**Public charging post for two electric cars**

**Who needs it and why**
- Councils, car parks and employers who want one floor-standing AC charging pedestal to serve two neighbouring bays.
- It also lights the ground round it after dark.

**What it must do**
- Charge two cars at once, each at up to 32 A, single phase, 230 V.
- Let drivers start with a bank card, a tag or an app, and read the status on a screen.
- Hold each plug while it charges, and free it if the mains fails.
- Give at least 4 lux on the ground 1 to 2 m away.

**Size and reach**
- At most 1,600 mm high, on a footprint of 420 x 310 mm.
- At most 40 kg, for two people to lift.
- Everything a driver touches lies 700 to 1,200 mm above the ground.

**Loads and surroundings**
- A shove of 1 kN at the top, from any side, without lasting damage.
- 100 N to push a plug home or pull it out, and 2 kg of plug and hanging cable.
- Outdoors all year, -25 to +40 °C, IP54, IK10.

**Safety**
- Trips at 30 mA AC and 6 mA DC leakage.
- If the supply's combined neutral and earth breaks, the cars are cut off within 5 s. No digging beyond the foundation.
- With the pedestal opened for service, a 12 mm finger reaches nothing live.

**Must fit**
- Car cables with type 2 plugs, IEC 62196-2.
- Our foundation: four M12 studs on 120 x 230 mm, with the cables rising between them.
- A supply cable of 3 x 25 mm², 25 mm across, and a 6 mm network cable.

**Business**
- 1,500 a year.
- Middle of the market: cost matters, but so does a long life on the street.

## Design

**What the street and the mains ask**

The worst load is the shove. 1 kN at 1,440 mm gives about 1.4 kN m at the foot. The sockets add 100 N each way. Both cars together draw 64 A. I allow 65 W of loss, which must leave a closed box.

**Decisions**

1. **One socket on each side, and the door between them.** Each car gets its own face, 950 mm up. With both sockets on one face, two 122 mm bezels fill 244 mm. Even at the 420 mm limit that face has only about 265 mm between its posts, and one car's cable must cross the pedestal. Back to back, the sockets leave about 190 mm between them for wires. Switchgear sits below them and electronics above.

2. **Four posts and flat panels, not a shell.** A one-piece extrusion would fill a 351 mm circle, which needs a very large press, and every opening would be milled. A welded box is hard to repair after a knock. One post section fits a 62 mm circle, and the same piece, turned over, serves all four corners. It is 6063-T6, with two screw ports tapped M6 at each end. Under a shove from front or rear, the four screws on the pulled side carry 1,429 N m / 0.184 m / 4, or about 1.9 kN each. That takes the column as one stiff piece. Its panels can slide in their grooves, so the posts also bend at their feet, which pulls single screws harder and is still to be worked out.

3. **An 8 mm steel base plate.** It leads the posts' pull to studs that stand about 33 mm away. Under a shove from the front I estimate 200 MPa there, against a yield of 235. At 6 mm this becomes 200 x (8/6)², or 356 MPa, and toward a corner a quarter more, or 445 MPa, so 6 mm fails even in S355 steel.

4. **Panels that slide into grooves.** The 2 mm aluminium panels lap 6 mm into the posts and bolt down by a folded foot, so no panel screw shows outside. A sponge wedge, squeezed from 3 to 2 mm, closes the groove behind each panel edge. Gaskets close foot and top.

5. **Sockets that drain, and covers that fold flat.** The standard fixes the well and the contacts' places. I mould the body with its drain spigot and the lock pin's guide in one piece. A hose takes the water out under the base. A cover that stopped at 90° would stand out about 102 mm, and a hip could lever it off its hinge. Mine folds back 182° until it lies on the fascia. A spring shuts it and two magnets hold it on its seal.

6. **Braces behind each fascia.** They hold the sheet 84 mm above and below the socket. 100 N across that 168 mm span gives 4.2 N m, or about 66 MPa in the sheet beside the opening.

7. **A crank for the plug lock, not a solenoid.** A plain solenoid needs current to stay in one of its states. A small gear motor turns a crank of 3 mm throw by half a turn, and dead centre holds both ends. The pin moves 6 mm and stands about 5.4 mm into the well. At mid-stroke it gets 0.045 N m / 3 mm, or 15 N. Supercapacitors unlock the plugs in a power cut, and a thumbwheel does it by hand.

8. **Protection on standard rails.** Each socket has a 40 A breaker with 30 mA leakage trip, a meter, a contactor and a 6 mA DC monitor, wired in 10 mm². An earth rod would answer a broken neutral, but it means digging. A disconnector that opens live, neutral and earth does it inside the case. A steel guard covers the wiring and leaves the devices' fronts in reach, and a plastic box and cover enclose what stays live with the isolator off.

9. **A closed column, cooled by its skin.** Vents would work against IP54. 65 W through about 1.2 m² at 5.5 W/m²K warms the inside by about 10 K, without sun.

10. **A louvred light head.** Bare LEDs behind a lens at 1.3 to 1.4 m would shine into the eyes of seated people. The LEDs face down, a white cone turns their light outward, and louvres at 45° send it to the ground. The price is light: I estimate that only 37% gets out. Four rods clamp the head into one unit, which lifts off once four nuts are undone and the lamp's lead is unplugged from inside.

**How each family is made at 1,500 a year**

- **Sheet parts:** laser cut and folded, with no dies to pay for. The skin is powder-coated 5052. Braces, top plate and heat spreader are bare 5052, the plates round switchgear and screen are galvanised steel, and the base is galvanised after cutting. Bends use a radius equal to the thickness.
- **Posts:** extruded, sawn, tapped and anodised.
- **Plinth, collar, louvres and cap:** injection moulded in ASA, which stands sunlight. They need draft and even walls.
- **Lens, bezels, covers and light rings:** moulded polycarbonate, for blows.
- **Socket and lock housings:** moulded glass-filled nylon, V0 grade.
- **Contacts, lock pins and pivot pins:** turned.
- **Gaskets:** die cut from EPDM sponge. The cover seals are press moulded, and the panel seals extruded.
- **The rest:** incomer box and cover are moulded in PC-ABS and lock cranks in acetal. Pivot blocks are milled, the screen window is routed, the earth bar is sawn and drilled, cover springs are wound, and circuit boards are etched and reflowed.
- **Bought:** switchgear, meters, payment terminal, tag reader, screen, aerial, lock motors, cam locks, glands and fasteners.

**Order of assembly**

1. On benches, wire the gear plate, build sockets and locks onto the fascias, fit out the door in its frame, and stack the head.
2. Screw the posts to the base plate from below, and lower the plinth over them.
3. Lower in the rear panel, bolt it down and press in its seals, as the gear plate then hides them. Lower in gear plate and fascias, bolt and seal them, and fit the braces.
4. Connect sockets, drains and earth wires, fit the incomer cover and guard, then lower in the door and its frame, and connect their wires.
5. Screw on the top plate, set on the head, and tighten its nuts through the open door.
6. Test earth, insulation, trips and locks.
7. On site, lay the mat, lower the pedestal over studs and cables, and tighten its nuts. Take off guard and incomer cover, connect the supply, and put them back.

**Check against the brief**

The model that follows still lacks the changes I call for below to base plate, mains terminals and door; none of them may be missing at release.

| Target | Verdict |
|---|---|
| 1,600 x 420 x 310 mm | Met: 1,440 x 375 x 275 |
| 40 kg | Met on paper: specified at 28.4 kg, but pieces and wiring add up to about 32 kg; to be weighed |
| Touched parts at 700 to 1,200 mm | Met: from 812 (open cover's edge) to 1,097 (terminal's top) |
| Two cars at 32 A | Not shown: breakers and contactors are rated 40 A, but must be derated for the air inside, about 50 °C on a 40 °C day and more in the sun. If their data sheets leave less than 32 A, higher ratings are needed; contact heating to be tested |
| Type 2 plugs | Drawn to the standard; to be gauged |
| Card, tag, app, screen | Hardware provided; software still to be written and tested |
| Plug held, and freed in a power cut | To be tested |
| 4 lux at 1 to 2 m | Estimated at 5; to be tested |
| 1 kN shove | Missed by my estimate, and to be tested; from the front the base plate has about 15% in hand, but a shove toward a corner pulls one post about a quarter harder, which by the same estimate takes the plate past its yield. At 200 x 1.25, or 250 MPa, it must be of S355 steel, which yields at 355 and costs a little more. The posts' bending at their feet isn't in these sums, and may call for stronger screws or a thicker plate |
| Plug forces and hanging cable | To be tested; the fascia is lightly stressed |
| IP54, IK10, -25 to +40 °C | To be tested, with sun on the column |
| 30 mA AC and 6 mA DC | Devices are rated for both; the trips are to be tested, as the DC one acts through the control board |
| Broken neutral, 5 s | To be tested |
| Finger safety | In doubt, to be tested, above all at the guard's open ends and under its sides, which stop 20 mm short of the gear plate, and at the mains terminals of photocell and LED driver, which lie outside the guard. A 12 mm finger passes 20 mm, but finds only insulated wires there, and terminals drawn with mouths of 10 mm and screw wells of 7 mm, too narrow for it. The devices bought must be IP20 to match, and the terminals of photocell and LED driver need covers |
| Foundation and cables | Met: 14 mm holes on 120 x 230, a 100 x 130 cable way, M40 and M16 glands |
| 1,500 a year, mid-price, long life | Processes suit the volume; not costed. Life isn't shown: plug locks, cover hinges and contacts need endurance tests |

**Weak spots I accept**

- The disconnector's four-module case and terminal layout are my assumption. A supplier must confirm them.
- The open door has no stay, so wind can swing it onto whoever works there. This one I accept only in the model: the door must get a stay that latches it open, and its place clear of the wires has to be worked out.
- The isolator's inlets stay live until the feed is cut upstream, so their cover must stay on until then.

design.py (build123d, millimetres) builds the pieces and their assembly, and ends with product, the parts list, where each made piece names the folder of its shop programs. Its other words: bodies: what moves as one, the first standing still; joins: how the copies of a body hold; joints: a tree, each at 0 in the pose drawn; flexible: thin and springy; stops: copies that meet at the end of a range; loops: pins that close a linkage; followers: pushed along until they touch; springs: their two ends; order: each copy with the way it comes from, and how far; show: about six seconds of the product at work; stands: false if it is held, hung or bolted down; mounted: what a wall, door or bench holds; carries: the load of its use; yearly: how many are made in a year; spec: the ratings, loads, sizes and flows of such a product; drives: what moves each axis; tools: tool points with their payload; harnesses: wires and cables with their ends, holds and runs, cut to length. Part 1 of 5:

FILE: design.py
"""Dual socket AC charging pedestal, 2 x 7.4 kW, with an amenity light.

Socket A faces -y and socket B +y; the door, with screen and payment terminal, faces +x.
Panels and what they carry are drawn in the frame of their face: x to the right, y up, z outward.
"""
from math import atan2, copysign, cos, degrees, radians, sin, sqrt, tan

from build123d import *


# Plan of plinth, column and head: two end arcs, two side arcs and four corners. An inset is measured from it.
HEIGHT, WIDTH, DEPTH = 1440, 375, 275
SIDE_R, CORNER_R, LEAST_CORNER_R = 600, 40, 10
WALL = 3  # of the large mouldings
INSIDE_R, ROOT_R, RIB_ROOT = 1.5, 0.75, 1.8  # their inside corners, the blend at the foot of a rib or boss, and a rib's root
DRAFT, SHUT_OFF = 0.6, 5  # degrees: on bosses, tubes and ribs, and where a parting line steps
SHEET = 2  # of the aluminium panels; all sheet is bent on a radius of its thickness
CLEAR = {3: 3.4, 3.5: 3.9, 4: 4.5, 5: 5.5, 6: 6.6, 12: 14}  # clearance holes by thread
DRILL_POINT = 0.3  # its length in diameters, at 118 degrees

# Foot
MAT_T, BASE_T, BASE_INSET = 3, 8, 5
FOOT_Z = MAT_T + BASE_T
ANCHOR_PITCH = (120, 230)  # four M12 studs
CABLE_WAY, CABLE_WAY_X = (100, 130), -8
PLINTH_H, PLINTH_RIM_H, PLINTH_RIM_INSET, PLINTH_DECK_INSET, PLINTH_EDGE_R = 36, 33, 1, 10, 5
PLINTH_GAP = 0.6  # round the column
PLINTH_SCREW_PITCH = (70, 330)
PLINTH_BOSS_D, PLINTH_RIBS_Y = 8.6, (-75, -25, 25, 75)
WEEP_W, WEEP_REACH = 10, 24  # notches in the plinth's rear skirt let the drains' water out

# Column
POST_INSET, POST_X = 12, 76  # the fascia shows between the posts at +-POST_X
POST_Y, POST_TOP = 110, 1290
POST_WALL, POST_WEB, POST_LIP_R, POST_FILLET = 2.5, 1.8, 1.5, 0.6
GROOVE_DEPTH, GROOVE_PLAY, PANEL_LAP, PANEL_GAP = 7, 0.1, 6, 0.5
WEDGE_T, WEDGE_FITTED, WEDGE_DEPTH, WEDGE_HEAD = 3, 2, 5.5, 2  # the seal behind each panel's edge
WEDGE_NIB = (1.5, 0.6)  # long and high, in the groove's mouth: the seal's shoulder snaps in behind it
PORTS = [(102.5, 133.5), (81.2, 115.2)]  # screw ports, tapped M6 at both ends
PORT_CORE, PORT_OD, PORT_MOUTH, PORT_TAP = 5, 9.6, 2.4, 24
NUT_SLOT_Y, NUT_SLOT_W, NUT_SLOT_DEPTH = 134, 8.4, 7.5  # takes the slot nuts and the screws' ends
SLOT_NUT, SLOT_NUT_BALL = (18, 8, 6.5), (3.5, 6)  # the nut's sprung ball: across, and from the thread
FASCIA_Y = 152
REAR_X, FRAME_X = 111, 93.8  # outer faces of rear panel and door frame
FOOT_FLANGE, FOOT_TAPER, FOOT_SCREW_IN, FOOT_SCREW_PITCH = 22, 9, 14, 90
GASKET_T, GASKET_FITTED = 3, 2  # flat gaskets are closed-cell EPDM sponge, which plastic parts can squeeze
FOOT_END, FOOT_SPACER_D, STRIP_W = 1.5, 10, 8  # a panel's foot flange, its gasket and its top strip end so far from the posts, in the wedges' heads
PANEL_Z, PANEL_TOP = FOOT_Z + GASKET_FITTED, POST_TOP - GASKET_FITTED
TOP_T = 6  # it carries the upper door pivot
TOP_Z = POST_TOP + TOP_T
WEDGE_L = POST_TOP - FOOT_Z
PHOTOCELL, PHOTOCELL_D, PHOTOCELL_NUT_D = (30, 1224), 10, 17
PHOTOCELL_BODY = (24, 30)
PANEL_EARTH, DOOR_EARTH, BASE_EARTH = (0, 29), (55, 100), (-20, 100)  # bonding points
LUG_T, FEED_LUG_T = 1, 2  # room for a ring lug under its nut or screw

# Light head
COLLAR_Z, COLLAR_TOP, COLLAR_INSETS, COLLAR_EDGE_R = 1268, 1305, (4, 6.5), 3.5
UPSTAND_INSETS, UPSTAND_H = (15.6, 17.6), 5
COLLAR_RIB_INSETS, COLLAR_RIBS_Y, COLLAR_RIB_END, COLLAR_RIB_L, COLLAR_ROOT_R = (13, 14.8), (-45, 0, 45), 116, 38, 0.5
COLLAR_WINDOW, COLLAR_SPINE_END = (70, 140), 166
TOP_GASKET_W = 4.5
LENS_INSETS = (11.5, 14)
LOUVRES, LOUVRE_PITCH, LOUVRE_H, LOUVRE_INSETS, LOUVRE_WALL = 4, 22, 21, (21, 42), 2.4
LOUVRE_LEDGE = 2
REFLECTOR, REFLECTOR_H, REFLECTOR_SLOPE, REFLECTOR_HOLE = (170, 260), 35, 30, 12  # the white cone that closes the lowest louvre, and its hole for the lamp's plug
CAP_Z, CAP_SHOULDER_Z, CAP_INSETS, CAP_EDGE_R, CAP_DOME_ARC = 1398, 1418, (14, 24), 4, 130
LENS_H = CAP_Z - COLLAR_TOP - 2 * GASKET_FITTED
CAP_SPIGOT_Z, CAP_SPIGOT_INSETS = 1389, (17.5, 19)
CAP_BOSS_D, CAP_RIB_H = 10.5, 8
ROD_PITCH, ROD_L = (128, 232), 130  # four M5 tie rods
SPREADER_Z, SPREADER_INSET = COLLAR_TOP + LOUVRES * LOUVRE_PITCH, 42
BOARD_T, BOARD_HOLE = 1.6, 3.2
LAMP_BOARD, LAMP_HOLE_PITCH = (108, 250), (70, 160)
AERIAL, AERIAL_D, AERIAL_H, AERIAL_STUD, CABLE_BUSH, CABLE_BUSH_HOLE = (0, -30), 48, 16, 12, (0, 34), 20
INSERT_L = 8

# Socket, in the frame of its fascia. Its face is IEC 62196-2 type 2 female.
SOCKET_Z = 950
WELL_D, WELL_FLAT, WELL_DEPTH, TUBE_DROP = 51.8, 18.9, 35.5, 8
POWER_TUBE_D, PILOT_TUBE_D, POWER_PIN_D, PILOT_PIN_D = 13.8, 9.3, 6, 3
POLES = {"PE": (0, 0), "L1": (-16, 0), "N": (16, 0), "L2": (-8, -13.9), "L3": (8, -13.9), "CP": (8, 11.2), "PP": (-8, 11.2)}  # PP lies on the side of L1
LIP = {"PE": 2.5, "L1": 6.5, "N": 6.5, "CP": 12, "PP": 12}  # before each sleeve: earth makes first, the pilot last
GRUB_ANGLE = {"PE": 245, "L1": 180, "N": 0}
SOCKET_WALL, RIM_Z = 3, 6
FLOOR_Z = RIM_Z - WELL_DEPTH
BACK_Z = FLOOR_Z - SOCKET_WALL
TUBE_Z = RIM_Z - TUBE_DROP
FLANGE_Z = -SHEET - SOCKET_WALL
SOCKET_FLANGE, SOCKET_SCREW_PITCH, SOCKET_BOSS_Z = 70, (53, 53), -14
BOSS_D, PILOT_HOLE_D = 7.4, 2.9  # for thread-forming screws of 3.5
RETAINER, RETAINER_Z, RETAINER_T, RETAINER_SCREW_PITCH = (55, 37), -47, 2.5, (38, 28)
RIB_T, SOCKET_BLEND, LOW_SHROUD_H = 1.6, 0.6, 6.5
CHEEK_T, CHEEK_PITCH, CHEEK_REACH = 1.3, 6.7, 10.5  # beside each live terminal screw, to keep a finger off it
# Contacts, by the diameter of the plug's pin
TERMINAL_D, LAND_D, FINGER_D, SHROUD_D = {6: 11, 3: 6.5}, {6: 9.8, 3: 5}, {6: 8, 3: 4.4}, {6: 14.4, 3: 9.5}
GRIP_D, GRIP_L, RELIEF_D = {6: 5.8, 3: 2.8}, {6: 2.8, 3: 1.5}, {6: 6.2, 3: 3.1}  # the pin spreads the fingers' tips
WIRE_BORE, WIRE_DEPTH, WIRE_LEAD_IN = {6: 5, 3: 2}, {6: 12, 3: 5}, {6: 0.4, 3: 0.2}
TAIL_D, TAIL_L = 3.2, 9  # a pilot's solder bucket stands out behind the retainer
O_RING, O_GROOVE = {6: (7.5, 1.5), 3: (3.5, 1)}, {6: (7.6, 2), 3: (3.6, 1.4)}  # bore and cord; diameter and width
SLIT_W, SLIT_Z, PIN_FLOOR_Z, O_RING_Z, GRUB_Z, CONTACT_PLAY = 0.6, -24.5, -25, -30, -41, 0.2
BARRIER_Z = RETAINER_Z + LOW_SHROUD_H + 0.5  # a wall of the body round each pilot laps the live shrouds, for 5.5 of clearance and 8 of creepage at least
SNAP_WIRE, SNAP_BACK = 0.8, 2  # a DIN 7993 ring backs the fingers of the large contacts
DRAIN, DRAIN_D, DRAIN_BORE, DRAIN_Z, DRAIN_LEAD_IN = (0, -23.5), 7, 3.4, -44, 2  # the spigot stretches a hose of bore 6
DRAIN_CLIP, DRAIN_CLIP_Z = (9.8, 6), -41
BEZEL_D, BEZEL_H, BEZEL_SKIRT = 122, 5, 1.5
BEZEL_GASKET_T, BEZEL_GASKET_FITTED, GASKET_HUG = 2, 1.4, 0.5  # its holes are so much smaller than what passes them
BEZEL_BOSS_D, BEZEL_WASHER = 9, (8, 3.7, 0.5)  # a boss under each screw stands on the fascia, and a nylon washer seals its head
LIGHTS, RING_D, RING_W, LIGHT_D = 16, 109, 2.4, 5.5
RING_T, PIPE_D, PIPE_Z, GATE_POCKET = 2.3, 3.5, -3.5, (3, 0.6)
RING_BOARD_D, RING_BOARD_BORE, RING_STANDOFF = 124, 96, 6
COVER_D, COVER_FLAT, COVER_Z, COVER_TOP, COVER_WALL = 92, 41.5, 5.5, 13, 2.5
DOME_D, DOME_RISE, DOME_GROOVE = 73, 5.5, (2.4, 0.8)
COVER_RIB_R, COVER_RIB_T = 28, 1.3  # the rib's outside; it shuts on the socket's rim
COVER_SEAL_Z, COVER_SEAL_TOP, COVER_SEAL_T, COVER_LIP_R, COVER_LIP_T, COVER_LIP_PRESS = 8, 12, 1.4, 32.5, 0.6, 0.5
HINGE_Y, HINGE_Z, HINGE_W, KNUCKLE_W, KNUCKLE_R = -46, 10, 35, 26, 4.5
HINGE_PIN_D, HINGE_BORE, FINGER_NOTCH = 4, 4.2, (18, 8, 2.5)  # the pin lies free in cover and lugs
HINGE_PIN_L, HINGE_HEAD, HINGE_END_PLAY = 37.5, (6, 1), 0.4
E_CLIP, E_CLIP_MOUTH = (7, 3.2, 0.6), 2.7  # DIN 6799: across, its groove, thick
CATCH, MAGNET_D, COVER_MAGNET_H, BEZEL_MAGNET_H, MAGNET_GAP, MAGNET_BOSS_D = (0, 37.5), 6, 4, 2, 1, 8.4  # two magnets hold the cover on its seal with 4 N
COVER_OPEN = 181.8  # it folds back until its dome lies on the fascia, so that no hand or cable can lever the hinge
SPRING_WIRE, SPRING_R, SPRING_TURNS, SPRING_PITCH, SPRING_LEGS = 0.9, 2.85, 20, 0.95, (8, 3.2)
SPRING_PRELOAD = 60  # degrees, with the cover shut
SPRING_L = SPRING_TURNS * SPRING_PITCH
SPRING_POCKET = KNUCKLE_W - 2 * COVER_WALL

# Braces behind each fascia, which lead the plug's push and pull into the posts
BRACE_PITCH, LOW_BRACE_Z = 120, 487  # of their screws
BRACES = [(LOW_BRACE_Z, 1), (SOCKET_Z - BRACE_PITCH / 2, 1), (SOCKET_Z + BRACE_PITCH / 2, -1)]  # 1 with the tabs up, -1 down
BRACE_DEPTH, BRACE_FLANGE, BRACE_TAB, BRACE_TAB_IN, BRACE_HOLE = 30, (132, 20), 21, 8, 12
BRACE_STUD_PITCH, BRACE_TIE_PITCH, BRACE_TIE_IN = 70, 50, 20

# Plug lock, about its pin: z up from the socket's axis, y toward the rear. Half a turn of a crank, from stop to stop, throws the pin.
LOCK_DEPTH, LOCK_PIN_D, LOCK_GUIDE_D, CRANK_THROW, CRANK_PIN_D = 18, 4, 4.3, 3, 3
LOCK_TIP, LOCK_TAIL, SPOOL_D, SPOOL_T, SPOOL_GAP = 19.4, 56, 14, 2, 3.3
CRANK_Z, CRANK_Y, MOTOR_Y = 37.6, 7.5, 20
CRANK_R, CRANK_T, CRANK_HUB_D, CRANK_HUB_END = 4.8, 4.5, 6, 2.2
WHEEL_R, WHEEL_T, WHEEL_FLUTES, FLUTE_D, WHEEL_PLAY = 11.5, 2, 18, 1.8, 0.4  # a thumbwheel on the crank frees a plug by hand
WHEEL_Y = CRANK_Y + CRANK_T + WHEEL_T / 2
WHEEL_SLOT_Z, WHEEL_WINDOW, WHEEL_BRIDGE = 28, 18.6, (29, 12)  # where it passes the housing's sides and the lid
SADDLE_Y, SADDLE_PLAY = 8.7, 0.15  # a rib of the lid backs the crank when the pin lands on a plug that isn't home
PIN_SEAL, PIN_SEAL_SEAT = (9, 3.5, 1.5), 0.8  # a sponge washer keeps the well's damp out of the lock
VANE_T, STOP_RIB_Y, STOP_RIB_PITCH = 2, 15, 9  # the crank's vane lands on one of two ribs at each dead centre
TRAY_W, TRAY_FRONT, TRAY_BACK, TRAY_Z, TRAY_TOP, TRAY_WALL = 19, -9.5, 56, 22.2, 45, 1.8
TRAY_EARS, TRAY_EAR_X, TRAY_EAR_T = [(-15, 31), (15, 31)], 19.5, 2.5
TRAY_EAR_Y = -SOCKET_BOSS_Z - LOCK_DEPTH
LID_SCREWS, LID_T = [(-11.5, 23.5), (11.5, 23.5)], 2
LEAD_SLOT_W, LEAD_SLOT_DRAFT, SWITCH_LEAD_Z, MOTOR_LEAD_Z, TIE_TAB = 4, 3, 25, 35.5, (5, 18)
MOTOR_W, MOTOR_H, MOTOR_GEARS, MOTOR_CAN, SHAFT_D, SHAFT_FLAT, SHAFT_L = 12, 10, 9, 15, 3, 1, 10  # N20
MOTOR_TAGS = (8, 3)  # apart and long
LOCK_SWITCH, LOCK_SWITCH_Y, LOCK_SWITCH_PEGS, LOCK_SWITCH_PRESS = (12.8, 5.8, 6.5), 5.4, 6.5, 1.5
LOCK_SWITCH_TRAVEL = 1.9  # it switches after 0.7

# Door, in its own frame
DOOR_X, DOOR_W, DOOR_RETURN, LOCK_SIDE_RETURN, DOOR_OPEN = 112, 214, 13, 16, 105.5
PIVOT_X, PIVOT_IN, PIVOT_H, PIVOT_D, JOURNAL_D, JOURNAL_L, JOURNAL_PLAY = 99, 8, 33, 18, 6, 9, 0.05
PIVOT_NECK, PIVOT_THREAD, PIVOT_CORE, PIVOT_FLATS, PIVOT_FLATS_Z = (10, 4), (6, 17), (5, 21), (16, 8), 10  # diameter or across flats, and length
PIN_CHAMFER = 0.7
DOOR_Z, DOOR_TOP = FOOT_Z + PIVOT_H - 3, POST_TOP - PIVOT_H + 3
BLOCK_L, BLOCK_H, BLOCK_FOOT, BLOCK_BLEND, BLOCK_HOLES = 50, 16, PIVOT_IN - SHEET, 6, (20, 40)
BUSH_D, BUSH_L, BUSH_FLANGE, BUSH_LEAD_IN, DOOR_PLAY = 8, 8, (12, 1), 0.5, 1.5
BLOCK_Z = [FOOT_Z + PIVOT_H + BUSH_FLANGE[1] + BLOCK_H / 2, POST_TOP - PIVOT_H - DOOR_PLAY - BUSH_FLANGE[1] - BLOCK_H / 2]
DOOR_MID = (DOOR_Z + DOOR_TOP) / 2
OPENING, OPENING_R, SEAL_W, SEAL_PRESS = (160, 1150), 15, 12, 1.05
STIFFENER, STIFFENER_X, STIFFENER_Z, STIFFENER_FIXINGS, STIFFENER_PITCH = (24, 740, 28), 62, 575, 6, 140
CAM_LOCKS = [(-60, 650 + k * 468) for k in (-1, 0, 1)]
CAM_LOCK_D, CAM_LOCK_FLAT, CAM_LOCK_L, CAM_LOCK_HEAD, CAM_LOCK_PLUG, CAM = 19, 16, 20, (23, 2.5), 13, (30, 16, 2)
CAM_WING = (14, 6)  # the cam's lead-in: wide, and what it draws
SCREEN_Z, SCREEN_VIEW, SCREEN, WINDOW = 1177, (110, 66), (121, 76, 5), (126, 82, 6)  # 5 inch
SCREEN_DRIVER, SCREEN_CLAMP, SCREEN_STUD_PITCH, SCREEN_SPACER = (90, 50, 7), (150, 84, 1.5), (138, 60), 8
WINDOW_FRAME_T, WINDOW_FRAME_LIP, CUSHION_T = 2, (126, 14), 4  # the window lies on a frame of its own, with air between it and the display
TERMINAL_Z, TERMINAL_H, TERMINAL_PROUD = 1042, 110, 6
TERMINAL_W, TERMINAL_DEPTH = 85, 30
READER_Z, READER_W, READER_PROUD, READER_DEPTH = 915, 56, 1, 16
UNIT_FLANGE, UNIT_FLANGE_T, UNIT_SPACER_D = 15, 4, 7  # of terminal and tag reader; spacers in their gaskets set the squeeze
TAMPER_Z, TAMPER_X, TAMPER_STUD_X, TAMPER_STUD_PITCH = (230, 1060), -69, -101, 16
TAMPER_T, TAMPER_H, TAMPER_PRESS = 1.5, 28, 4
SWITCH, SWITCH_BUSH, SWITCH_PLUNGER, SWITCH_NUT, SWITCH_TAGS = (15, 20), (10, 11), (5, 20), (14, 3), (8, 5)  # across or apart, and long
SWITCH_TRAVEL = 10  # it switches after 2, and a door that is leant on meets its frame first

# Gear plate, in its own frame. Rails are EN 60715, 35 x 7.5; a device stands on the rail's face.
GEAR_T, GEAR_W, GEAR_Z, GEAR_TOP = 1.5, 284, 100, 1235
GEAR_WAIST, GEAR_EAR_H, GEAR_SCREW_Z = 212, 50, (125, 1210)
GEAR_EARS = [*GEAR_SCREW_Z, *(z for z, _ in BRACES)]  # the middle ones lie under the braces' tabs
BRACE_L = 2 * POST_X - GEAR_T
RAIL_W, RAIL_H, RAIL_TROUGH, RAIL_T, RAIL_L, RAIL_SLOT, RAIL_SLOT_PITCH = 35, 7.5, 27, 1, 125, (15, 5.3), 25
ROWS = {"supply": 315, "breakers": 490, "meters": 640, "contactors": 790}  # far enough apart to bow a link into its terminals
SUPPLY_RAIL_L = 140
POLE, DEVICE_H, DEVICE_SHOULDER, DEVICE_FRONT, NOSE_H, DEVICE_FOOT = 17.8, 85, 44, 66, 45, 5.5
MOUTH, MOUTH_DEPTH, MOUTH_Z, SIGNAL_MOUTH, SIGNAL_DEPTH, SIGNAL_Z, SIGNAL_PITCH = 10, 8, 22, 4, 5, 36, 7.5  # of power and signal terminals
POWER_SCREW, SIGNAL_SCREW = (7, 10), (3.6, 3.2)  # the well over each screw: across, and from the case's end
BLOCK = (2 * POLE, 66, 42)  # the earth block shares one conductor between the sockets
TWIN_MOUTH_Z = 10  # the isolator's inlets and the disconnector's outlets have a second cage
POWER_Z, SMALL_Z = RAIL_H + MOUTH_Z, RAIL_H + SIGNAL_Z  # of wires over the plate
COMB, COMB_PIN, COMB_RISE = (4 * POLE, 12, 12), (4, 1.5), 0.5  # the busbar's insulation and pins
LUG_FOOT = 3  # of leakage monitors and LED driver
END_STOP_W = 6
TOGGLE_Z, TOGGLE_SWING, TOGGLE_T = 62, 60, 3
SIDE_X = (-2 * POLE, 2 * POLE)  # the columns of devices for sockets A and B
RELEASE_X, ISOLATOR_X, DISCONNECTOR_X = -3 * POLE, -1.5 * POLE, 1.5 * POLE  # the shunt release is coupled to the isolator's left side
INLETS, OUTLETS = {"N": -1.5 * POLE, "L": -0.5 * POLE}, {"N": 0.5 * POLE, "L": 1.5 * POLE}  # on top of the disconnector
EARTH_OUT, EARTH_IN = 0.5 * POLE, 1.5 * POLE  # under it, right of the feed of its voltage monitor
COMB_X = ISOLATOR_X + POLE
INCOMER, INCOMER_T, INCOMER_R, INCOMER_PLAY, INCOMER_LAP = (77, 33), 1.8, 4, 0.3, 15  # the insulating box round all that stays live; its floor laps under the devices
INCOMER_FIXINGS, INCOMER_EAR, INCOMER_PILLAR, INCOMER_ENTRY = [(-54, -68), (15, -82)], 10, 50, 11.5  # about the supply row's middle
ROW_ENDS = dict.fromkeys(ROWS, (-3 * POLE, 3 * POLE)) | {"supply": (-3.5 * POLE, 3.5 * POLE)}
NOSES = [(ROWS[row], *ROW_ENDS[row]) for row in ("supply", "breakers", "meters")] + [(ROWS["contactors"], x - POLE, x + POLE) for x in SIDE_X]
MONITOR_Z, MONITOR, MONITOR_BORE, MONITOR_SCREW_PITCH = 880, (34, 12, 48), 18, 24
EARTH_BAR, EARTH_BAR_Z, EARTH_WAYS, EARTH_PITCH, EARTH_STANDOFF = (150, 15, 6), 215, 10, 15, 10  # the supply's cores pass clear over its screws
EARTHED = ["fascia A", "rear", "frame", "door", "base", "fascia B", "feed", "sockets"]  # its ways
EARTH_FACE = EARTH_STANDOFF + EARTH_BAR[2]
SHELF_T, SHELF_Z, SHELF_W, SHELF_DEPTH, SHELF_H, SHELF_SCREW_PITCH = 2, 108, 100, 94, 32, 76
GLAND = {40: (14, 53, 46, 11), 16: (8, 19, 23, 5.5)}  # by thread: its length, across flats, high, top of the body's hexagon
GLAND_NUT = {40: (50, 9.5), 16: (22, 5)}
SUPPLY_D, SUPPLY_GLAND, SUPPLY_ENTRY = 25, 40, (0, 42)  # the supply cable, 3 x 25 mm2, its gland's thread, and its place aside and before the plate
NETWORK_D, NETWORK_GLAND, NETWORK_ENTRY = 6, 16, (35, 78)
GUARD_T, GUARD_W, GUARD_Z, GUARD_TOP, GUARD_SIDE, PILLAR_L = 1, 156, 252, 892, 36, 55
PILLARS = [(k * x, z) for x, z in ((65, 262), (66, 862)) for k in (-1, 1)]
CONTROL_Z, COMMS_Z, CARD, BOARD_MARGIN, BOARD_STANDOFF = 1020, 1132, (160, 100), 5, 12  # both boards are Eurocards
DRIVER_Z, DRIVER, DRIVER_SCREW_PITCH = 1212, (98, 32, 22), 89
CHANNEL_X, CHANNEL_TIES, BOND_TIE_Z = 68, (390, 435, 525, 672), 122  # mains wires run beside the devices, under the guard
EDGE_X, EDGE_TIES = 96, (430, 555, 680, 805)  # the shunt release's lead on the left, the site's network cable on the right
LIGHT_TIES, LIGHT_CHANNEL_TIE, NETWORK_TIES = (940, 1050, 1160), 820, (185, 320, *EDGE_TIES, 900, 1005)
HOSE_X, HOSE_TIES, HOSE_D = 84, (785, 660, 535, 410, 280, 145), 8  # the sockets' drains
TIE_SLOT, TIE_BRIDGE, TIED_Z = (7, 3), 9, 5
FEED_TIES, COIL_TIE, LAMP_TIE, RELEASE_TIE = (920, 825, 760), (0, 890), (80, 1226), (-68, 915)
REAR_BOND_TIE, BASE_BOND_TIE = ((k * 56, 109) for k in (-1, 1))
SHELF_TIE = (-38, 82)  # for the door frame's bond: aside and before the plate
TIE_BAR, TIE_BAR_Z, TIE_BAR_PILLAR, TIE_BAR_PITCH, EARTH_TIE_X = (128, 16, 1.5), 908, 25, 112, 12  # holds the sockets' wires
TIE_MOUNT, TIE_SADDLE, TIE_TUNNEL = (19, 2), (9, 5), (4, 1.6)  # self-adhesive: across and high
TAMPER_MOUNTS = [(-97, 975 - k * 135) for k in range(6)]  # behind the door frame, clear of the cams
LOOM_MOUNT, DOOR_MOUNTS, FASCIA_MOUNT = (93, 1200), [(68, 1020), (68, 965)], (-15, 1235)

# Connectors, and the nets on their pins
HEADER = {"JST PH 4": (10, 4.7, 4.5), "JST XH 4": (12.5, 5.9, 5), "Micro-Fit 2x2": (7.1, 7.1, 6)}  # the room for the plug in a unit's socket
HEADER_WALL = 0.8
SCREEN_HEADER, TERMINAL_HEADER, READER_HEADER, MONITOR_HEADER = (25, -16), (20, -36), (12, 12), (11, 11)
WIFI_MODULE, WIFI_JACK = (14, 26), (6, 7.1, 2.1)  # on the communications board, and the U.FL jack on the module
NETWORK_JACK, JACK_PEG_PITCH, JACK_PEG_D = (69.4, -24), 11.4, 3.25  # RJ45
FEED_PINS = ["+12V_IN", "GND", "RS485_A", "RS485_B"]
COIL_PINS = ["+12V", "COIL_A", "+12V", "COIL_B"]
MIRROR_PINS = ["OPEN_A", "GND", "OPEN_B", "GND"]
RELEASE_PINS = ["RESERVE", "RELEASE_COIL"]
MONITOR_PINS = {side: ["GND", "+12V", f"TEST_{side}", f"TRIP_{side}"] for side in "AB"}
SOCKET_PINS = {side: [f"{net}_{side}" for net in ("CP", "PP", "LOCKED", "MOTOR1", "MOTOR2")] + ["GND", "GND", f"RING_DATA_{side}", f"RING_5V_{side}", None] for side in "AB"}
TAMPER_PINS = ["GND", "TAMPER_1", "TAMPER_2"]
LINK_PINS = ["+12V", "GND", "SCL", "SDA", "ALERT"]
DOOR_PINS = ["TERMINAL_12V", "GND", "TERMINAL_TX", "TERMINAL_RX", "+5V", "GND", "SCREEN_TX", "SCREEN_RX", "+5V", "GND", "READER_D0", "READER_D1"]
RING_PINS = ["GND", "DATA", "+5V"]
LAMP_PINS = ["LAMP+", "LAMP-"]

# Standard parts by thread
BUTTON_HEAD = {5: (9.5, 2.75, 3), 6: (10.5, 3.3, 4)}  # across, high, key
SUNK_HEAD = {4: (8.96, 2.48, 2.5), 6: (13.44, 3.72, 4)}
PAN_HEAD = {2.9: (5.5, 2.4), 3: (5.6, 2.4), 3.5: (6.6, 2.9), 4: (8, 3.1)}
NUT, NYLON_RING = {4: (7, 3.2), 5: (8, 4.7)}, {4: 1.8, 5: 1.5}  # across flats and high; what a lock nut has on top
THIN_NUT, KNURLED_NUT = (8, 2.5), (20, 5, 10, 11.5)  # M5: across flats and high; the rim across and high, the hub across and high
CLINCH = {3: (4.2, 6.3, 1.5), 5: (6.4, 8.7, 2), 6: (8.7, 11, 4)}  # shank, body, high
SPRING_WASHER = {5: (9.2, 1.2), 6: (11.8, 1.6)}  # DIN 127 B: across, thick
WASHER = {4: (9, 4.3, 0.8), 5: (10, 5.3, 1)}  # across, bore, thick
STANDOFF_D, PILLAR_THREAD = 4.2, 8
WELD_STUD_L, WELD_FLANGE = 10, (6.5, 1)  # ISO 13918 PT, M5

UP = (Align.CENTER, Align.CENTER, Align.MIN)
DOWN = (Align.CENTER, Align.CENTER, Align.MAX)
FLIP = Rot(180, 0, 0)


# ---------------------------------------------------------------- Patterns and features

def corners(pitch, at=(0, 0)):
    return [(at[0] + i * pitch[0] / 2, at[1] + k * pitch[1] / 2) for k in (-1, 1) for i in (-1, 1)]


def pair(pitch, y=0):
    return [(-pitch / 2, y), (pitch / 2, y)]


def polar(r, angle):
    return r * cos(radians(angle)), r * sin(radians(angle))


def lean(length, draft=DRAFT):
    """How far a drafted wall of that length leans."""
    return abs(length) * tan(radians(draft))


def card_holes(z=0):
    x, y = (size / 2 - BOARD_MARGIN for size in CARD)
    return [(i * x, z + k * y) for k in (-1, 1) for i in (-1, 0, 1)]


def unit_holes(w, h, z=0):
    return corners((w + UNIT_FLANGE, h - UNIT_FLANGE), (0, z))


FASCIA_AT = [Rot(0, 0, turn) * Location((0, -FASCIA_Y, 0), (90, 0, 0)) for turn in (0, 180)]
REAR_AT = Rot(0, 0, 180) * Location(Plane.YZ.offset(REAR_X))
FRAME_AT = Location(Plane.YZ.offset(FRAME_X))
DOOR_AT = Location(Plane.YZ.offset(DOOR_X))
GEAR_AT = Location(Plane.YZ.offset(GEAR_T - POST_X))
PIVOT = (DOOR_X - PIVOT_IN, PIVOT_X)
POST_SCREWS = [(i * x, k * y) for i in (1, -1) for k in (1, -1) for x, y in PORTS]
FOOT_SCREWS = [tuple((face * Pos(x, 0, -FOOT_SCREW_IN)).position)[:2] for face in (*FASCIA_AT, REAR_AT, FRAME_AT) for x, _ in pair(FOOT_SCREW_PITCH)]
LIGHT_POINTS = [polar(RING_D / 2, k * 360 / LIGHTS) for k in range(LIGHTS)]
RING_SCREWS = corners(polar(RING_D, 1.5 * 360 / LIGHTS))
BLOCK_STUDS = [(PIVOT_X - x, z) for z in BLOCK_Z for x in BLOCK_HOLES]
UNIT_STUDS = unit_holes(TERMINAL_W, TERMINAL_H, TERMINAL_Z) + unit_holes(READER_W, READER_W, READER_Z)
STIFFENER_STUDS = [(STIFFENER_X, STIFFENER_Z + (k - (STIFFENER_FIXINGS - 1) / 2) * STIFFENER_PITCH) for k in range(STIFFENER_FIXINGS)]
DOOR_STUDS = BLOCK_STUDS + UNIT_STUDS
SCREEN_STUDS = corners(SCREEN_STUD_PITCH, (0, SCREEN_Z))
TAMPER_STUDS = [(TAMPER_STUD_X, z + k * TAMPER_STUD_PITCH / 2) for z in TAMPER_Z for k in (-1, 1)]
GEAR_SCREWS = [p for z in GEAR_SCREW_Z for p in pair(2 * NUT_SLOT_Y, z)]
RAIL_SCREWS = [p for z in ROWS.values() for p in pair(4 * RAIL_SLOT_PITCH, z)]
SHELF_SCREWS = pair(SHELF_SCREW_PITCH, SHELF_Z + SHELF_H - 10)
EARTH_HOLES = [((k - (EARTH_WAYS - 1) / 2) * EARTH_PITCH, EARTH_BAR_Z) for k in range(EARTH_WAYS)]
EARTH_FIXINGS = [EARTH_HOLES[1], EARTH_HOLES[-2]]
EARTH_LUGS = [hole for hole in EARTH_HOLES if hole not in EARTH_FIXINGS]
MONITOR_SCREWS = [(x, MONITOR_Z + k * MONITOR_SCREW_PITCH / 2) for x in SIDE_X for k in (-1, 1)]
DRIVER_SCREWS = pair(DRIVER_SCREW_PITCH, DRIVER_Z)
INCOMER_SCREWS = [(x, ROWS["supply"] + y) for x, y in INCOMER_FIXINGS]
TIE_POINTS = [p for x, heights in ((CHANNEL_X, (BOND_TIE_Z, *CHANNEL_TIES)), (HOSE_X, HOSE_TIES)) for z in heights for p in pair(2 * x, z)]
TIE_POINTS += [(x, z) for x, heights in ((CHANNEL_X, FEED_TIES), (-EDGE_X, EDGE_TIES + LIGHT_TIES), (EDGE_X, NETWORK_TIES)) for z in heights]
TIE_POINTS += [(-CHANNEL_X, LIGHT_CHANNEL_TIE), COIL_TIE, LAMP_TIE, RELEASE_TIE, REAR_BOND_TIE, BASE_BOND_TIE]
TIE_BAR_SCREWS = pair(TIE_BAR_PITCH, TIE_BAR_Z)
OUTFALLS = [(GEAR_T - POST_X + TIED_Z, k * HOSE_X) for k in (-1, 1)]
BOARD_SCREWS = card_holes(CONTROL_Z) + card_holes(COMMS_Z)
HEADERS = {"Screen": ("JST XH 4", Pos(*SCREEN_HEADER, -SCREEN[2] - SCREEN_DRIVER[2]) * FLIP),
           "Payment terminal": ("Micro-Fit 2x2", Pos(*TERMINAL_HEADER, -TERMINAL_DEPTH) * FLIP),
           "Tag reader": ("JST PH 4", Pos(*READER_HEADER, -READER_DEPTH) * FLIP),
           "Leakage monitor": ("JST XH 4", Location(Plane((MONITOR_HEADER[0], MONITOR[1] / 2, MONITOR_HEADER[1]), x_dir=(0, 0, 1), z_dir=(0, 1, 0))))}


def plan(inset, z=0):
    """The pedestal's outline, set in by inset, at height z."""
    end, side, corner = WIDTH / 2 - inset, SIDE_R - inset, max(CORNER_R - inset, LEAST_CORNER_R)
    far = Vector(DEPTH / 2 - SIDE_R, 0)  # centre of the side arc
    x = ((side - corner) ** 2 - (end - corner) ** 2 - far.X ** 2) / (-2 * far.X)
    centre = Vector(x, sqrt((end - corner) ** 2 - x ** 2))
    a, b = far + (centre - far).normalized() * side, centre.normalized() * end
    points = [(a.X, -a.Y), (a.X, a.Y), (b.X, b.Y), (-b.X, b.Y), (-a.X, a.Y), (-a.X, -a.Y), (-b.X, -b.Y), (b.X, -b.Y)]
    with BuildSketch(Plane.XY.offset(z)) as outline:
        with BuildLine():
            for p, q, r in zip(points, points[1:] + points[:1], (side, corner, end, corner) * 2):
                RadiusArc(p, q, -r)
        make_face()
    return outline.sketch


def tiers(*levels):
    """A solid through the plan at each (inset, z)."""
    with BuildPart() as solid:
        loft([plan(*level) for level in levels], ruled=True)
    return solid.part


def pegs(points, d, root, tip):
    """Drafted round pegs, for bosses and cored holes: d across at z = tip, wider at z = root."""
    with BuildPart() as solid:
        with Locations(*[Location((x, y, root), (0 if tip > root else 180, 0, 0)) for x, y in points]):
            Cone(d / 2 + lean(tip - root), d / 2, abs(tip - root), align=UP)
    return solid.part


def insert_seats(points, d, mouth, floor):
    """Tapered seats for heat-set inserts of that thread, cored on to z = floor."""
    return [pegs(points, d + 1 - 2 * lean(INSERT_L), mouth, mouth + INSERT_L), pegs(points, d + 0.1, mouth + INSERT_L, floor)]


def rib(start, end, t, root, tip, draft=DRAFT):
    """A drafted rib between two points: t thick at z = tip, thicker at z = root."""
    line = Vector(*end) - Vector(*start)
    with BuildPart() as solid:
        with BuildSketch(Location(Vector(*start, root) + line / 2, (0, 0, degrees(atan2(line.Y, line.X))))):
            Rectangle(line.length, t + 2 * lean(tip - root, draft))
        extrude(amount=tip - root, taper=draft)
    return solid.part


def sharp_vertices(sketch):
    """Where its outline has a kink."""
    def kinked(vertex):
        first, second = (edge % k for edge in sketch.edges() for k in (0, 1) if (edge @ k - Vector(vertex)).length < 0.001)
        return first.cross(second).length > 0.1
    return sketch.vertices().filter_by(kinked)


def edges_at(shape, *heights):
    """Its edges that lie level at one of those heights."""
    return shape.edges().filter_by(lambda edge: any(all(abs((edge @ k).Z - z) < 0.01 for k in (0, 0.5, 1)) for z in heights))


def inside_corners(shape):
    """Its sharp hollow edges."""
    sides = {}
    for face in shape.faces():
        for edge in face.edges():
            sides.setdefault(edge, []).append((face.normal_at(edge @ 0.5), edge % 0.5))
    return ShapeList(edge for edge, ((first, along), *others) in sides.items() if others and first.cross(others[0][0]).dot(along) < -0.2)


def flange(middle, outward, length, t, tip):
    """Bend and leg on a sheet that lies from z = -t to 0. The bend starts at middle and runs outward (degrees); the leg ends at z = tip."""
    out = Vector(*polar(1, outward))
    centre = t if tip > 0 else -2 * t
    with BuildPart() as solid:
        with BuildSketch(Plane((*middle, 0), x_dir=out, z_dir=out.cross(Vector(0, 0, 1)))):
            with Locations((0, centre)):
                Circle(2 * t)
                Circle(t, mode=Mode.SUBTRACT)
                Rectangle(2 * t, 2 * t, align=(Align.MIN, Align.MAX if tip > 0 else Align.MIN), mode=Mode.INTERSECT)
            with Locations((1.5 * t, (centre + tip) / 2)):
                Rectangle(t, abs(tip - centre))
        extrude(amount=length / 2, both=True)
    return solid.part


def discs(points, d):
    """Round holes, to be taken from a sketch."""
    with BuildSketch() as holes:
        with Locations(*points):
            Circle(d / 2)
    return holes.sketch


def span(x0, x1, y0, y1):
    with BuildSketch() as field:
        with Locations(((x0 + x1) / 2, (y0 + y1) / 2)):
            Rectangle(abs(x1 - x0), abs(y1 - y0))
    return field.sketch


def flatted(d, flat, z=0):
    """A circle with a flat at y = flat (below the middle if negative), at height z."""
    with BuildSketch(Plane.XY.offset(z)) as outline:
        Circle(d / 2)
        add(span(-d, d, flat, d if flat > 0 else -d), mode=Mode.SUBTRACT)
    return outline.sketch


def header(name):
    """The shroud of that unit's socket."""
    plug, place = HEADERS[name]
    w, h, depth = HEADER[plug]
    with BuildPart() as shroud:
        with BuildSketch(place):
            Rectangle(w + 2 * HEADER_WALL, h + 2 * HEADER_WALL)
            Rectangle(w, h, mode=Mode.SUBTRACT)
        extrude(amount=depth)
    return shroud.part


# ---------------------------------------------------------------- Foot and column

def make_splash_mat():
    with BuildPart() as mat:
        with BuildSketch():
            add(plan(BASE_INSET))
            add(discs(corners(ANCHOR_PITCH), 12), mode=Mode.SUBTRACT)
            for (aside, out), d in ((SUPPLY_ENTRY, SUPPLY_D), (NETWORK_ENTRY, NETWORK_D)):
                add(discs([(GEAR_T - POST_X + out, aside)], d + 1), mode=Mode.SUBTRACT)
            for x, y in OUTFALLS:  # a channel leads each drain out to the rear edge
                SlotCenterPoint((-DEPTH / 2, y), (x, y), WEEP_W, mode=Mode.SUBTRACT)
        extrude(amount=MAT_T)
    return mat.part


def make_base_plate():
    with BuildPart() as plate:
        with BuildSketch():
            add(plan(BASE_INSET))
            with Locations((CABLE_WAY_X, 0)):
                RectangleRounded(*CABLE_WAY, 20, mode=Mode.SUBTRACT)
            add(discs(corners(ANCHOR_PITCH), CLEAR[12]), mode=Mode.SUBTRACT)
            add(discs(OUTFALLS, HOSE_D), mode=Mode.SUBTRACT)  # the hoses fill them
            add(discs(FOOT_SCREWS + [BASE_EARTH], 5), mode=Mode.SUBTRACT)  # tapped M5
        extrude(amount=BASE_T)
        for d, points in ((6, POST_SCREWS + [PIVOT]), (4, corners(PLINTH_SCREW_PITCH))):
            with Locations(*[Pos(*p) * FLIP for p in points]):
                CounterSinkHole(CLEAR[d] / 2, SUNK_HEAD[d][0] / 2, counter_sink_angle=90)
    return plate.part


def weeps():
    """Where the mat's channels meet the plinth's skirt."""
    with BuildPart() as notches:
        with BuildSketch():
            with Locations(*[(WEEP_REACH / 2 - DEPTH / 2 - WALL, y) for _, y in OUTFALLS]):
                Rectangle(WEEP_REACH, WEEP_W)
        extrude(amount=MAT_T, taper=SHUT_OFF)
    return notches.solids()


def make_plinth():
    knee, under, screws = PLINTH_RIM_H - 0.75 * WALL, PLINTH_H - WALL, corners(PLINTH_SCREW_PITCH)
    tip = RIB_ROOT - 2 * lean(under - FOOT_Z)
    with BuildPart() as room:
        add(tiers((WALL, 0), (PLINTH_RIM_INSET + WALL, knee), (PLINTH_DECK_INSET, under)))
        fillet(edges_at(room, knee, under), PLINTH_EDGE_R - WALL)
        # The ribs stand on the base plate, so that the deck bears a foot
        add([rib((k * (x + WALL), y), (k * DEPTH / 2, y), tip, under, FOOT_Z) for k, x in ((1, FRAME_X), (-1, REAR_X)) for y in PLINTH_RIBS_Y], mode=Mode.SUBTRACT)
        add([rib((x, y), (x, copysign(WIDTH / 2, y)), tip, under, FOOT_Z + 2) for x, y in screws], mode=Mode.SUBTRACT)
        add(pegs(screws, PLINTH_BOSS_D, under, FOOT_Z), mode=Mode.SUBTRACT)
    with BuildPart() as plinth:
        add(tiers((0, 0), (PLINTH_RIM_INSET, PLINTH_RIM_H), (PLINTH_DECK_INSET, PLINTH_H)))
        fillet(edges_at(plinth, PLINTH_RIM_H), PLINTH_EDGE_R)
        add(room.part, mode=Mode.SUBTRACT)
        fillet(inside_corners(plinth), ROOT_R)
        with BuildSketch():  # the column's opening; under the door the deck runs in to the frame
            add(plan(POST_INSET - PLINTH_GAP))
            for k in (-1, 1):
                add(span(PLINTH_GAP - POST_X, POST_X - PLINTH_GAP, k * (FASCIA_Y + PLINTH_GAP), k * WIDTH), mode=Mode.SUBTRACT)
            for k, x in ((1, FRAME_X), (-1, REAR_X)):
                add(span(k * (x + PLINTH_GAP), k * DEPTH, PLINTH_GAP - POST_Y, POST_Y - PLINTH_GAP), mode=Mode.SUBTRACT)
            with Locations(PIVOT):
                Circle(PIVOT_D / 2 + PLINTH_GAP)
            add(span(FRAME_X, PIVOT[0] + PIVOT_D / 2 + PLINTH_GAP, PIVOT[1], POST_Y))
            add(span(FRAME_X, PIVOT[0], PIVOT[1] - PIVOT_D / 2 - PLINTH_GAP, POST_Y))
        extrude(amount=PLINTH_H, mode=Mode.SUBTRACT)
        add(insert_seats(screws, 4, FOOT_Z, under), mode=Mode.SUBTRACT)
        add(weeps(), mode=Mode.SUBTRACT)
    return plinth.part


def post_slots(grow=0):
    """The post's three panel grooves and its nut slot, each widened by grow."""
    before, behind = GROOVE_PLAY + grow, SHEET + WEDGE_FITTED + grow
    with BuildSketch() as slots:
        add(span(0, POST_X + GROOVE_DEPTH + grow, FASCIA_Y - behind, FASCIA_Y + before + 3 * grow))
        add(span(REAR_X - behind, REAR_X + before + 3 * grow, 0, POST_Y + GROOVE_DEPTH + grow))
        add(span(FRAME_X - behind - 3 * grow, FRAME_X + before, 0, POST_Y + GROOVE_DEPTH + grow))
        with Locations((POST_X + POST_WEB + NUT_SLOT_DEPTH / 2, NUT_SLOT_Y)):
            Rectangle(NUT_SLOT_DEPTH + 2 * grow, NUT_SLOT_W + 2 * grow)
    return slots.sketch


def post_section():
    """The extrusion, as it stands in the corner +x, +y."""
    with BuildSketch() as hollow:
        add(plan(POST_INSET + POST_WALL))
        add(span(POST_X + POST_WEB, DEPTH, POST_Y + POST_WEB, WIDTH), mode=Mode.INTERSECT)
        add(post_slots(POST_WEB), mode=Mode.SUBTRACT)
        add(discs(PORTS, PORT_OD), mode=Mode.SUBTRACT)
        add(span(POST_X, PORTS[1][0] + PORT_OD / 2, POST_Y, PORTS[1][1]), mode=Mode.SUBTRACT)
        add(span(POST_X, PORTS[1][0], POST_Y, PORTS[1][1] + PORT_OD / 2), mode=Mode.SUBTRACT)
        with Locations(Location(PORTS[0], degrees(atan2(PORTS[0][1] - PORTS[1][1], PORTS[0][0] - PORTS[1][0])))):
            Rectangle(PORT_OD, PORT_OD, align=(Align.MIN, Align.CENTER), mode=Mode.SUBTRACT)
        fillet(sharp_vertices(hollow), POST_FILLET)
        add(discs(PORTS, PORT_CORE))
        for port, other in (PORTS, PORTS[::-1]):  # each port opens toward the other
            with Locations(Location(port, degrees(atan2(other[1] - port[1], other[0] - port[0])))):
                Rectangle(PORT_OD / 2 + 0.5, PORT_MOUTH, align=(Align.MIN, Align.CENTER))
    with BuildSketch() as section:
        add(plan(POST_INSET))
        add(span(POST_X, DEPTH, POST_Y, WIDTH), mode=Mode.INTERSECT)
        fillet([v for v in section.vertices() if v.X < POST_X + 0.1 or v.Y < POST_Y + 0.1], POST_LIP_R)
        add(post_slots(), mode=Mode.SUBTRACT)
        (nib_l, nib_h), behind = WEDGE_NIB, SHEET + WEDGE_FITTED
        add(span(POST_X, POST_X + nib_l, FASCIA_Y - behind, FASCIA_Y - behind + nib_h))
        for x in (REAR_X, FRAME_X):
            add(span(x - behind, x - behind + nib_h, POST_Y, POST_Y + nib_l))
        with Locations((POST_X, NUT_SLOT_Y)):
            Rectangle(3 * POST_WEB, CLEAR[5], mode=Mode.SUBTRACT)
        add(hollow.sketch, mode=Mode.SUBTRACT)
    return section.sketch


def make_corner_post():
    half = (POST_TOP - FOOT_Z) / 2
    with BuildPart() as post:
        extrude(post_section(), amount=half, both=True)
        with Locations(*[(x, y, k * (half - PORT_TAP / 2)) for x, y in PORTS for k in (-1, 1)]):
            Cylinder(3, PORT_TAP, mode=Mode.SUBTRACT)  # tapped M6
    return post.part


def panel(seen):
    """A sheet that stands in the grooves of two posts, seen apart, with a foot flange that bolts to the base plate over a gasket."""
    bend, half = PANEL_Z + 2 * SHEET, seen / 2 - FOOT_END
    with BuildPart() as sheet:
        extrude(span(-seen / 2 - PANEL_LAP, seen / 2 + PANEL_LAP, bend + PANEL_GAP, PANEL_TOP), amount=-SHEET)
        extrude(span(-half, half, bend, bend + PANEL_GAP), amount=-SHEET)
        add(flange((0, bend), -90, 2 * half, SHEET, -FOOT_FLANGE))
        with BuildSketch(Plane.XZ.offset(-PANEL_Z)):  # the flange tapers, to pass the gear plate's screws
            Polygon((half, -3 * SHEET), (half - FOOT_TAPER, -FOOT_FLANGE), (half, -FOOT_FLANGE), align=None)
            mirror(about=Plane.YZ)
        extrude(amount=-SHEET, dir=(0, -1, 0), mode=Mode.SUBTRACT)
        with Locations(*[Location((x, PANEL_Z, -FOOT_SCREW_IN), (90, 0, 0)) for x, _ in pair(FOOT_SCREW_PITCH)]):
            Cylinder(CLEAR[6] / 2, 4 * SHEET, mode=Mode.SUBTRACT)
    return sheet.part


def foot_gasket(seen):
    """Under a panel's foot flange; y = 0 is the panel's face. The spacers in its holes set its squeeze."""
    with BuildPart() as gasket:
        with BuildSketch():
            add(span(FOOT_END - seen / 2, seen / 2 - FOOT_END, 0, FOOT_FLANGE))
            add(discs(pair(FOOT_SCREW_PITCH, FOOT_SCREW_IN), FOOT_SPACER_D), mode=Mode.SUBTRACT)
        extrude(amount=GASKET_T)
    return gasket.part


def make_fascia_gasket():
    return foot_gasket(2 * POST_X)


def make_panel_gasket():
    return foot_gasket(2 * POST_Y)


def make_top_strip(seen):
    """Stuck under the top plate, where a panel's upper edge presses into it."""
    with BuildPart() as strip:
        Box(seen - 2 * FOOT_END, STRIP_W, GASKET_T, align=DOWN)
    return strip.part


def make_fascia():
    with BuildPart() as fascia:
        add(panel(2 * POST_X))
        with BuildSketch(Pos(0, SOCKET_Z)):
            add(flatted(WELL_D + 2 * SOCKET_WALL + 1.2, WELL_FLAT + SOCKET_WALL + 0.6))
            add(discs(corners(SOCKET_SCREW_PITCH) + LIGHT_POINTS, CLEAR[4]))
            add(discs(RING_SCREWS, STANDOFF_D))
        extrude(amount=-SHEET, mode=Mode.SUBTRACT)
        extrude(discs([PANEL_EARTH], 5), amount=-SHEET, mode=Mode.SUBTRACT)
    return fascia.part


def make_photocell_fascia():
    with BuildPart() as fascia:
        add(make_fascia())
        extrude(discs([PHOTOCELL], PHOTOCELL_D + 0.4), amount=-SHEET, mode=Mode.SUBTRACT)
    return fascia.part

def make_fascia_brace():
    """A level web; y = 0 is the fascia's face. Its flange lies on the fascia's back, one tab on a front post and the other on an ear of the gear plate."""
    half, (wide, high) = BRACE_L / 2 - 2 * SHEET, BRACE_FLANGE
    with BuildPart() as brace:
        with BuildSketch():
            add(span(-wide / 2, wide / 2, 3 * SHEET, BRACE_DEPTH))
            add(span(-half, half, BRACE_TAB_IN, BRACE_DEPTH))
            with Locations(*pair(BRACE_TIE_PITCH, BRACE_TIE_IN)), GridLocations(0, TIE_BRIDGE, 1, 2):
                SlotOverall(*TIE_SLOT, mode=Mode.SUBTRACT)
        extrude(amount=-SHEET)
        add(flange((0, 3 * SHEET), -90, wide, SHEET, -high))
        for x, outward in ((half, 0), (-half, 180)):
            add(flange((x, (BRACE_TAB_IN + BRACE_DEPTH) / 2), outward, BRACE_DEPTH - BRACE_TAB_IN, SHEET, BRACE_TAB))
        fillet(edges_at(brace, BRACE_TAB).filter_by(Axis.X) + edges_at(brace, -high).filter_by(Axis.Y), 3)
        with Locations(*[Location((x, SHEET, -BRACE_HOLE), (90, 0, 0)) for x, _ in pair(BRACE_STUD_PITCH)]):
            Cylinder(WELD_FLANGE[0] / 2 + 0.25, 3 * SHEET, mode=Mode.SUBTRACT)
        with Locations(Location((0, FASCIA_Y - NUT_SLOT_Y, BRACE_HOLE), (0, 90, 0))):
            Cylinder(CLEAR[6] / 2, 2 * POST_X, mode=Mode.SUBTRACT)
    return brace.part


def make_rear_panel():
    with BuildPart() as rear:
        add(panel(2 * POST_Y))
        extrude(discs([PANEL_EARTH], 5), amount=-SHEET, mode=Mode.SUBTRACT)
    return rear.part


def make_door_frame():
    with BuildPart() as frame:
        add(panel(2 * POST_Y))
        with BuildSketch():
            with Locations((0, DOOR_MID)):
                RectangleRounded(*OPENING, OPENING_R)
            add(discs(TAMPER_STUDS, 4))
            add(discs([PANEL_EARTH], 5))
        extrude(amount=-SHEET, mode=Mode.SUBTRACT)
    return frame.part


def wedge_section():
    """x runs from the groove's mouth to its floor, y from the panel's back to the groove's wall."""
    press = (WEDGE_T - WEDGE_FITTED) / 2
    shoulder, neck = WEDGE_NIB[0] + 0.1, WEDGE_FITTED - WEDGE_NIB[1]
    with BuildSketch() as section:
        Polygon((-WEDGE_HEAD, -press), (WEDGE_DEPTH - 1.5, -press), (WEDGE_DEPTH, 0.3), (WEDGE_DEPTH, neck), (WEDGE_DEPTH - 2.5, WEDGE_T - press),
                (shoulder, WEDGE_T - press), (shoulder, neck), (0, neck), (0, WEDGE_T + 1), (-WEDGE_HEAD, WEDGE_T + 1), align=None)
        fillet(section.vertices().group_by(Axis.X)[0], 1)
    return section.sketch


def make_panel_seal():
    with BuildPart() as seal:
        extrude(wedge_section(), amount=WEDGE_L / 2, both=True)
    return seal.part


def make_top_plate():
    with BuildPart() as plate:
        with BuildSketch():
            add(plan(POST_INSET))
            add(discs(POST_SCREWS + [PIVOT], CLEAR[6]), mode=Mode.SUBTRACT)
            add(discs(corners(ROD_PITCH), 6), mode=Mode.SUBTRACT)
            add(discs([AERIAL], 12.5), mode=Mode.SUBTRACT)
            add(discs([CABLE_BUSH], CABLE_BUSH_HOLE), mode=Mode.SUBTRACT)
        extrude(amount=TOP_T)
    return plate.part


def make_photocell():
    with BuildPart() as cell:
        with Locations((0, 0, -SHEET)):
            Cylinder(PHOTOCELL_D / 2, SHEET + 8, align=UP)
            fillet(cell.edges().group_by(Axis.Z)[-1], 3.5)
            Cylinder(PHOTOCELL_BODY[0] / 2, PHOTOCELL_BODY[1], align=DOWN)
    return cell.part


def make_photocell_nut():
    with BuildPart() as nut:
        Cylinder(PHOTOCELL_NUT_D / 2, 4, align=UP)
        chamfer(nut.edges().group_by(Axis.Z)[-1], 1.2)
        Hole(PHOTOCELL_D / 2)
    return nut.part


# ---------------------------------------------------------------- Light head

def sealing_line(inset, z=0):
    """The plan, led round the inside of the posts' outer screws."""
    with BuildSketch(Plane.XY.offset(z)) as outline:
        add(plan(inset))
        for x, y in POST_SCREWS[::2]:
            SlotCenterPoint((1.1 * x, 1.1 * y), (x, y), BUTTON_HEAD[6][0] + 1 + 2 * (inset - POST_INSET), mode=Mode.SUBTRACT)
    return outline.sketch
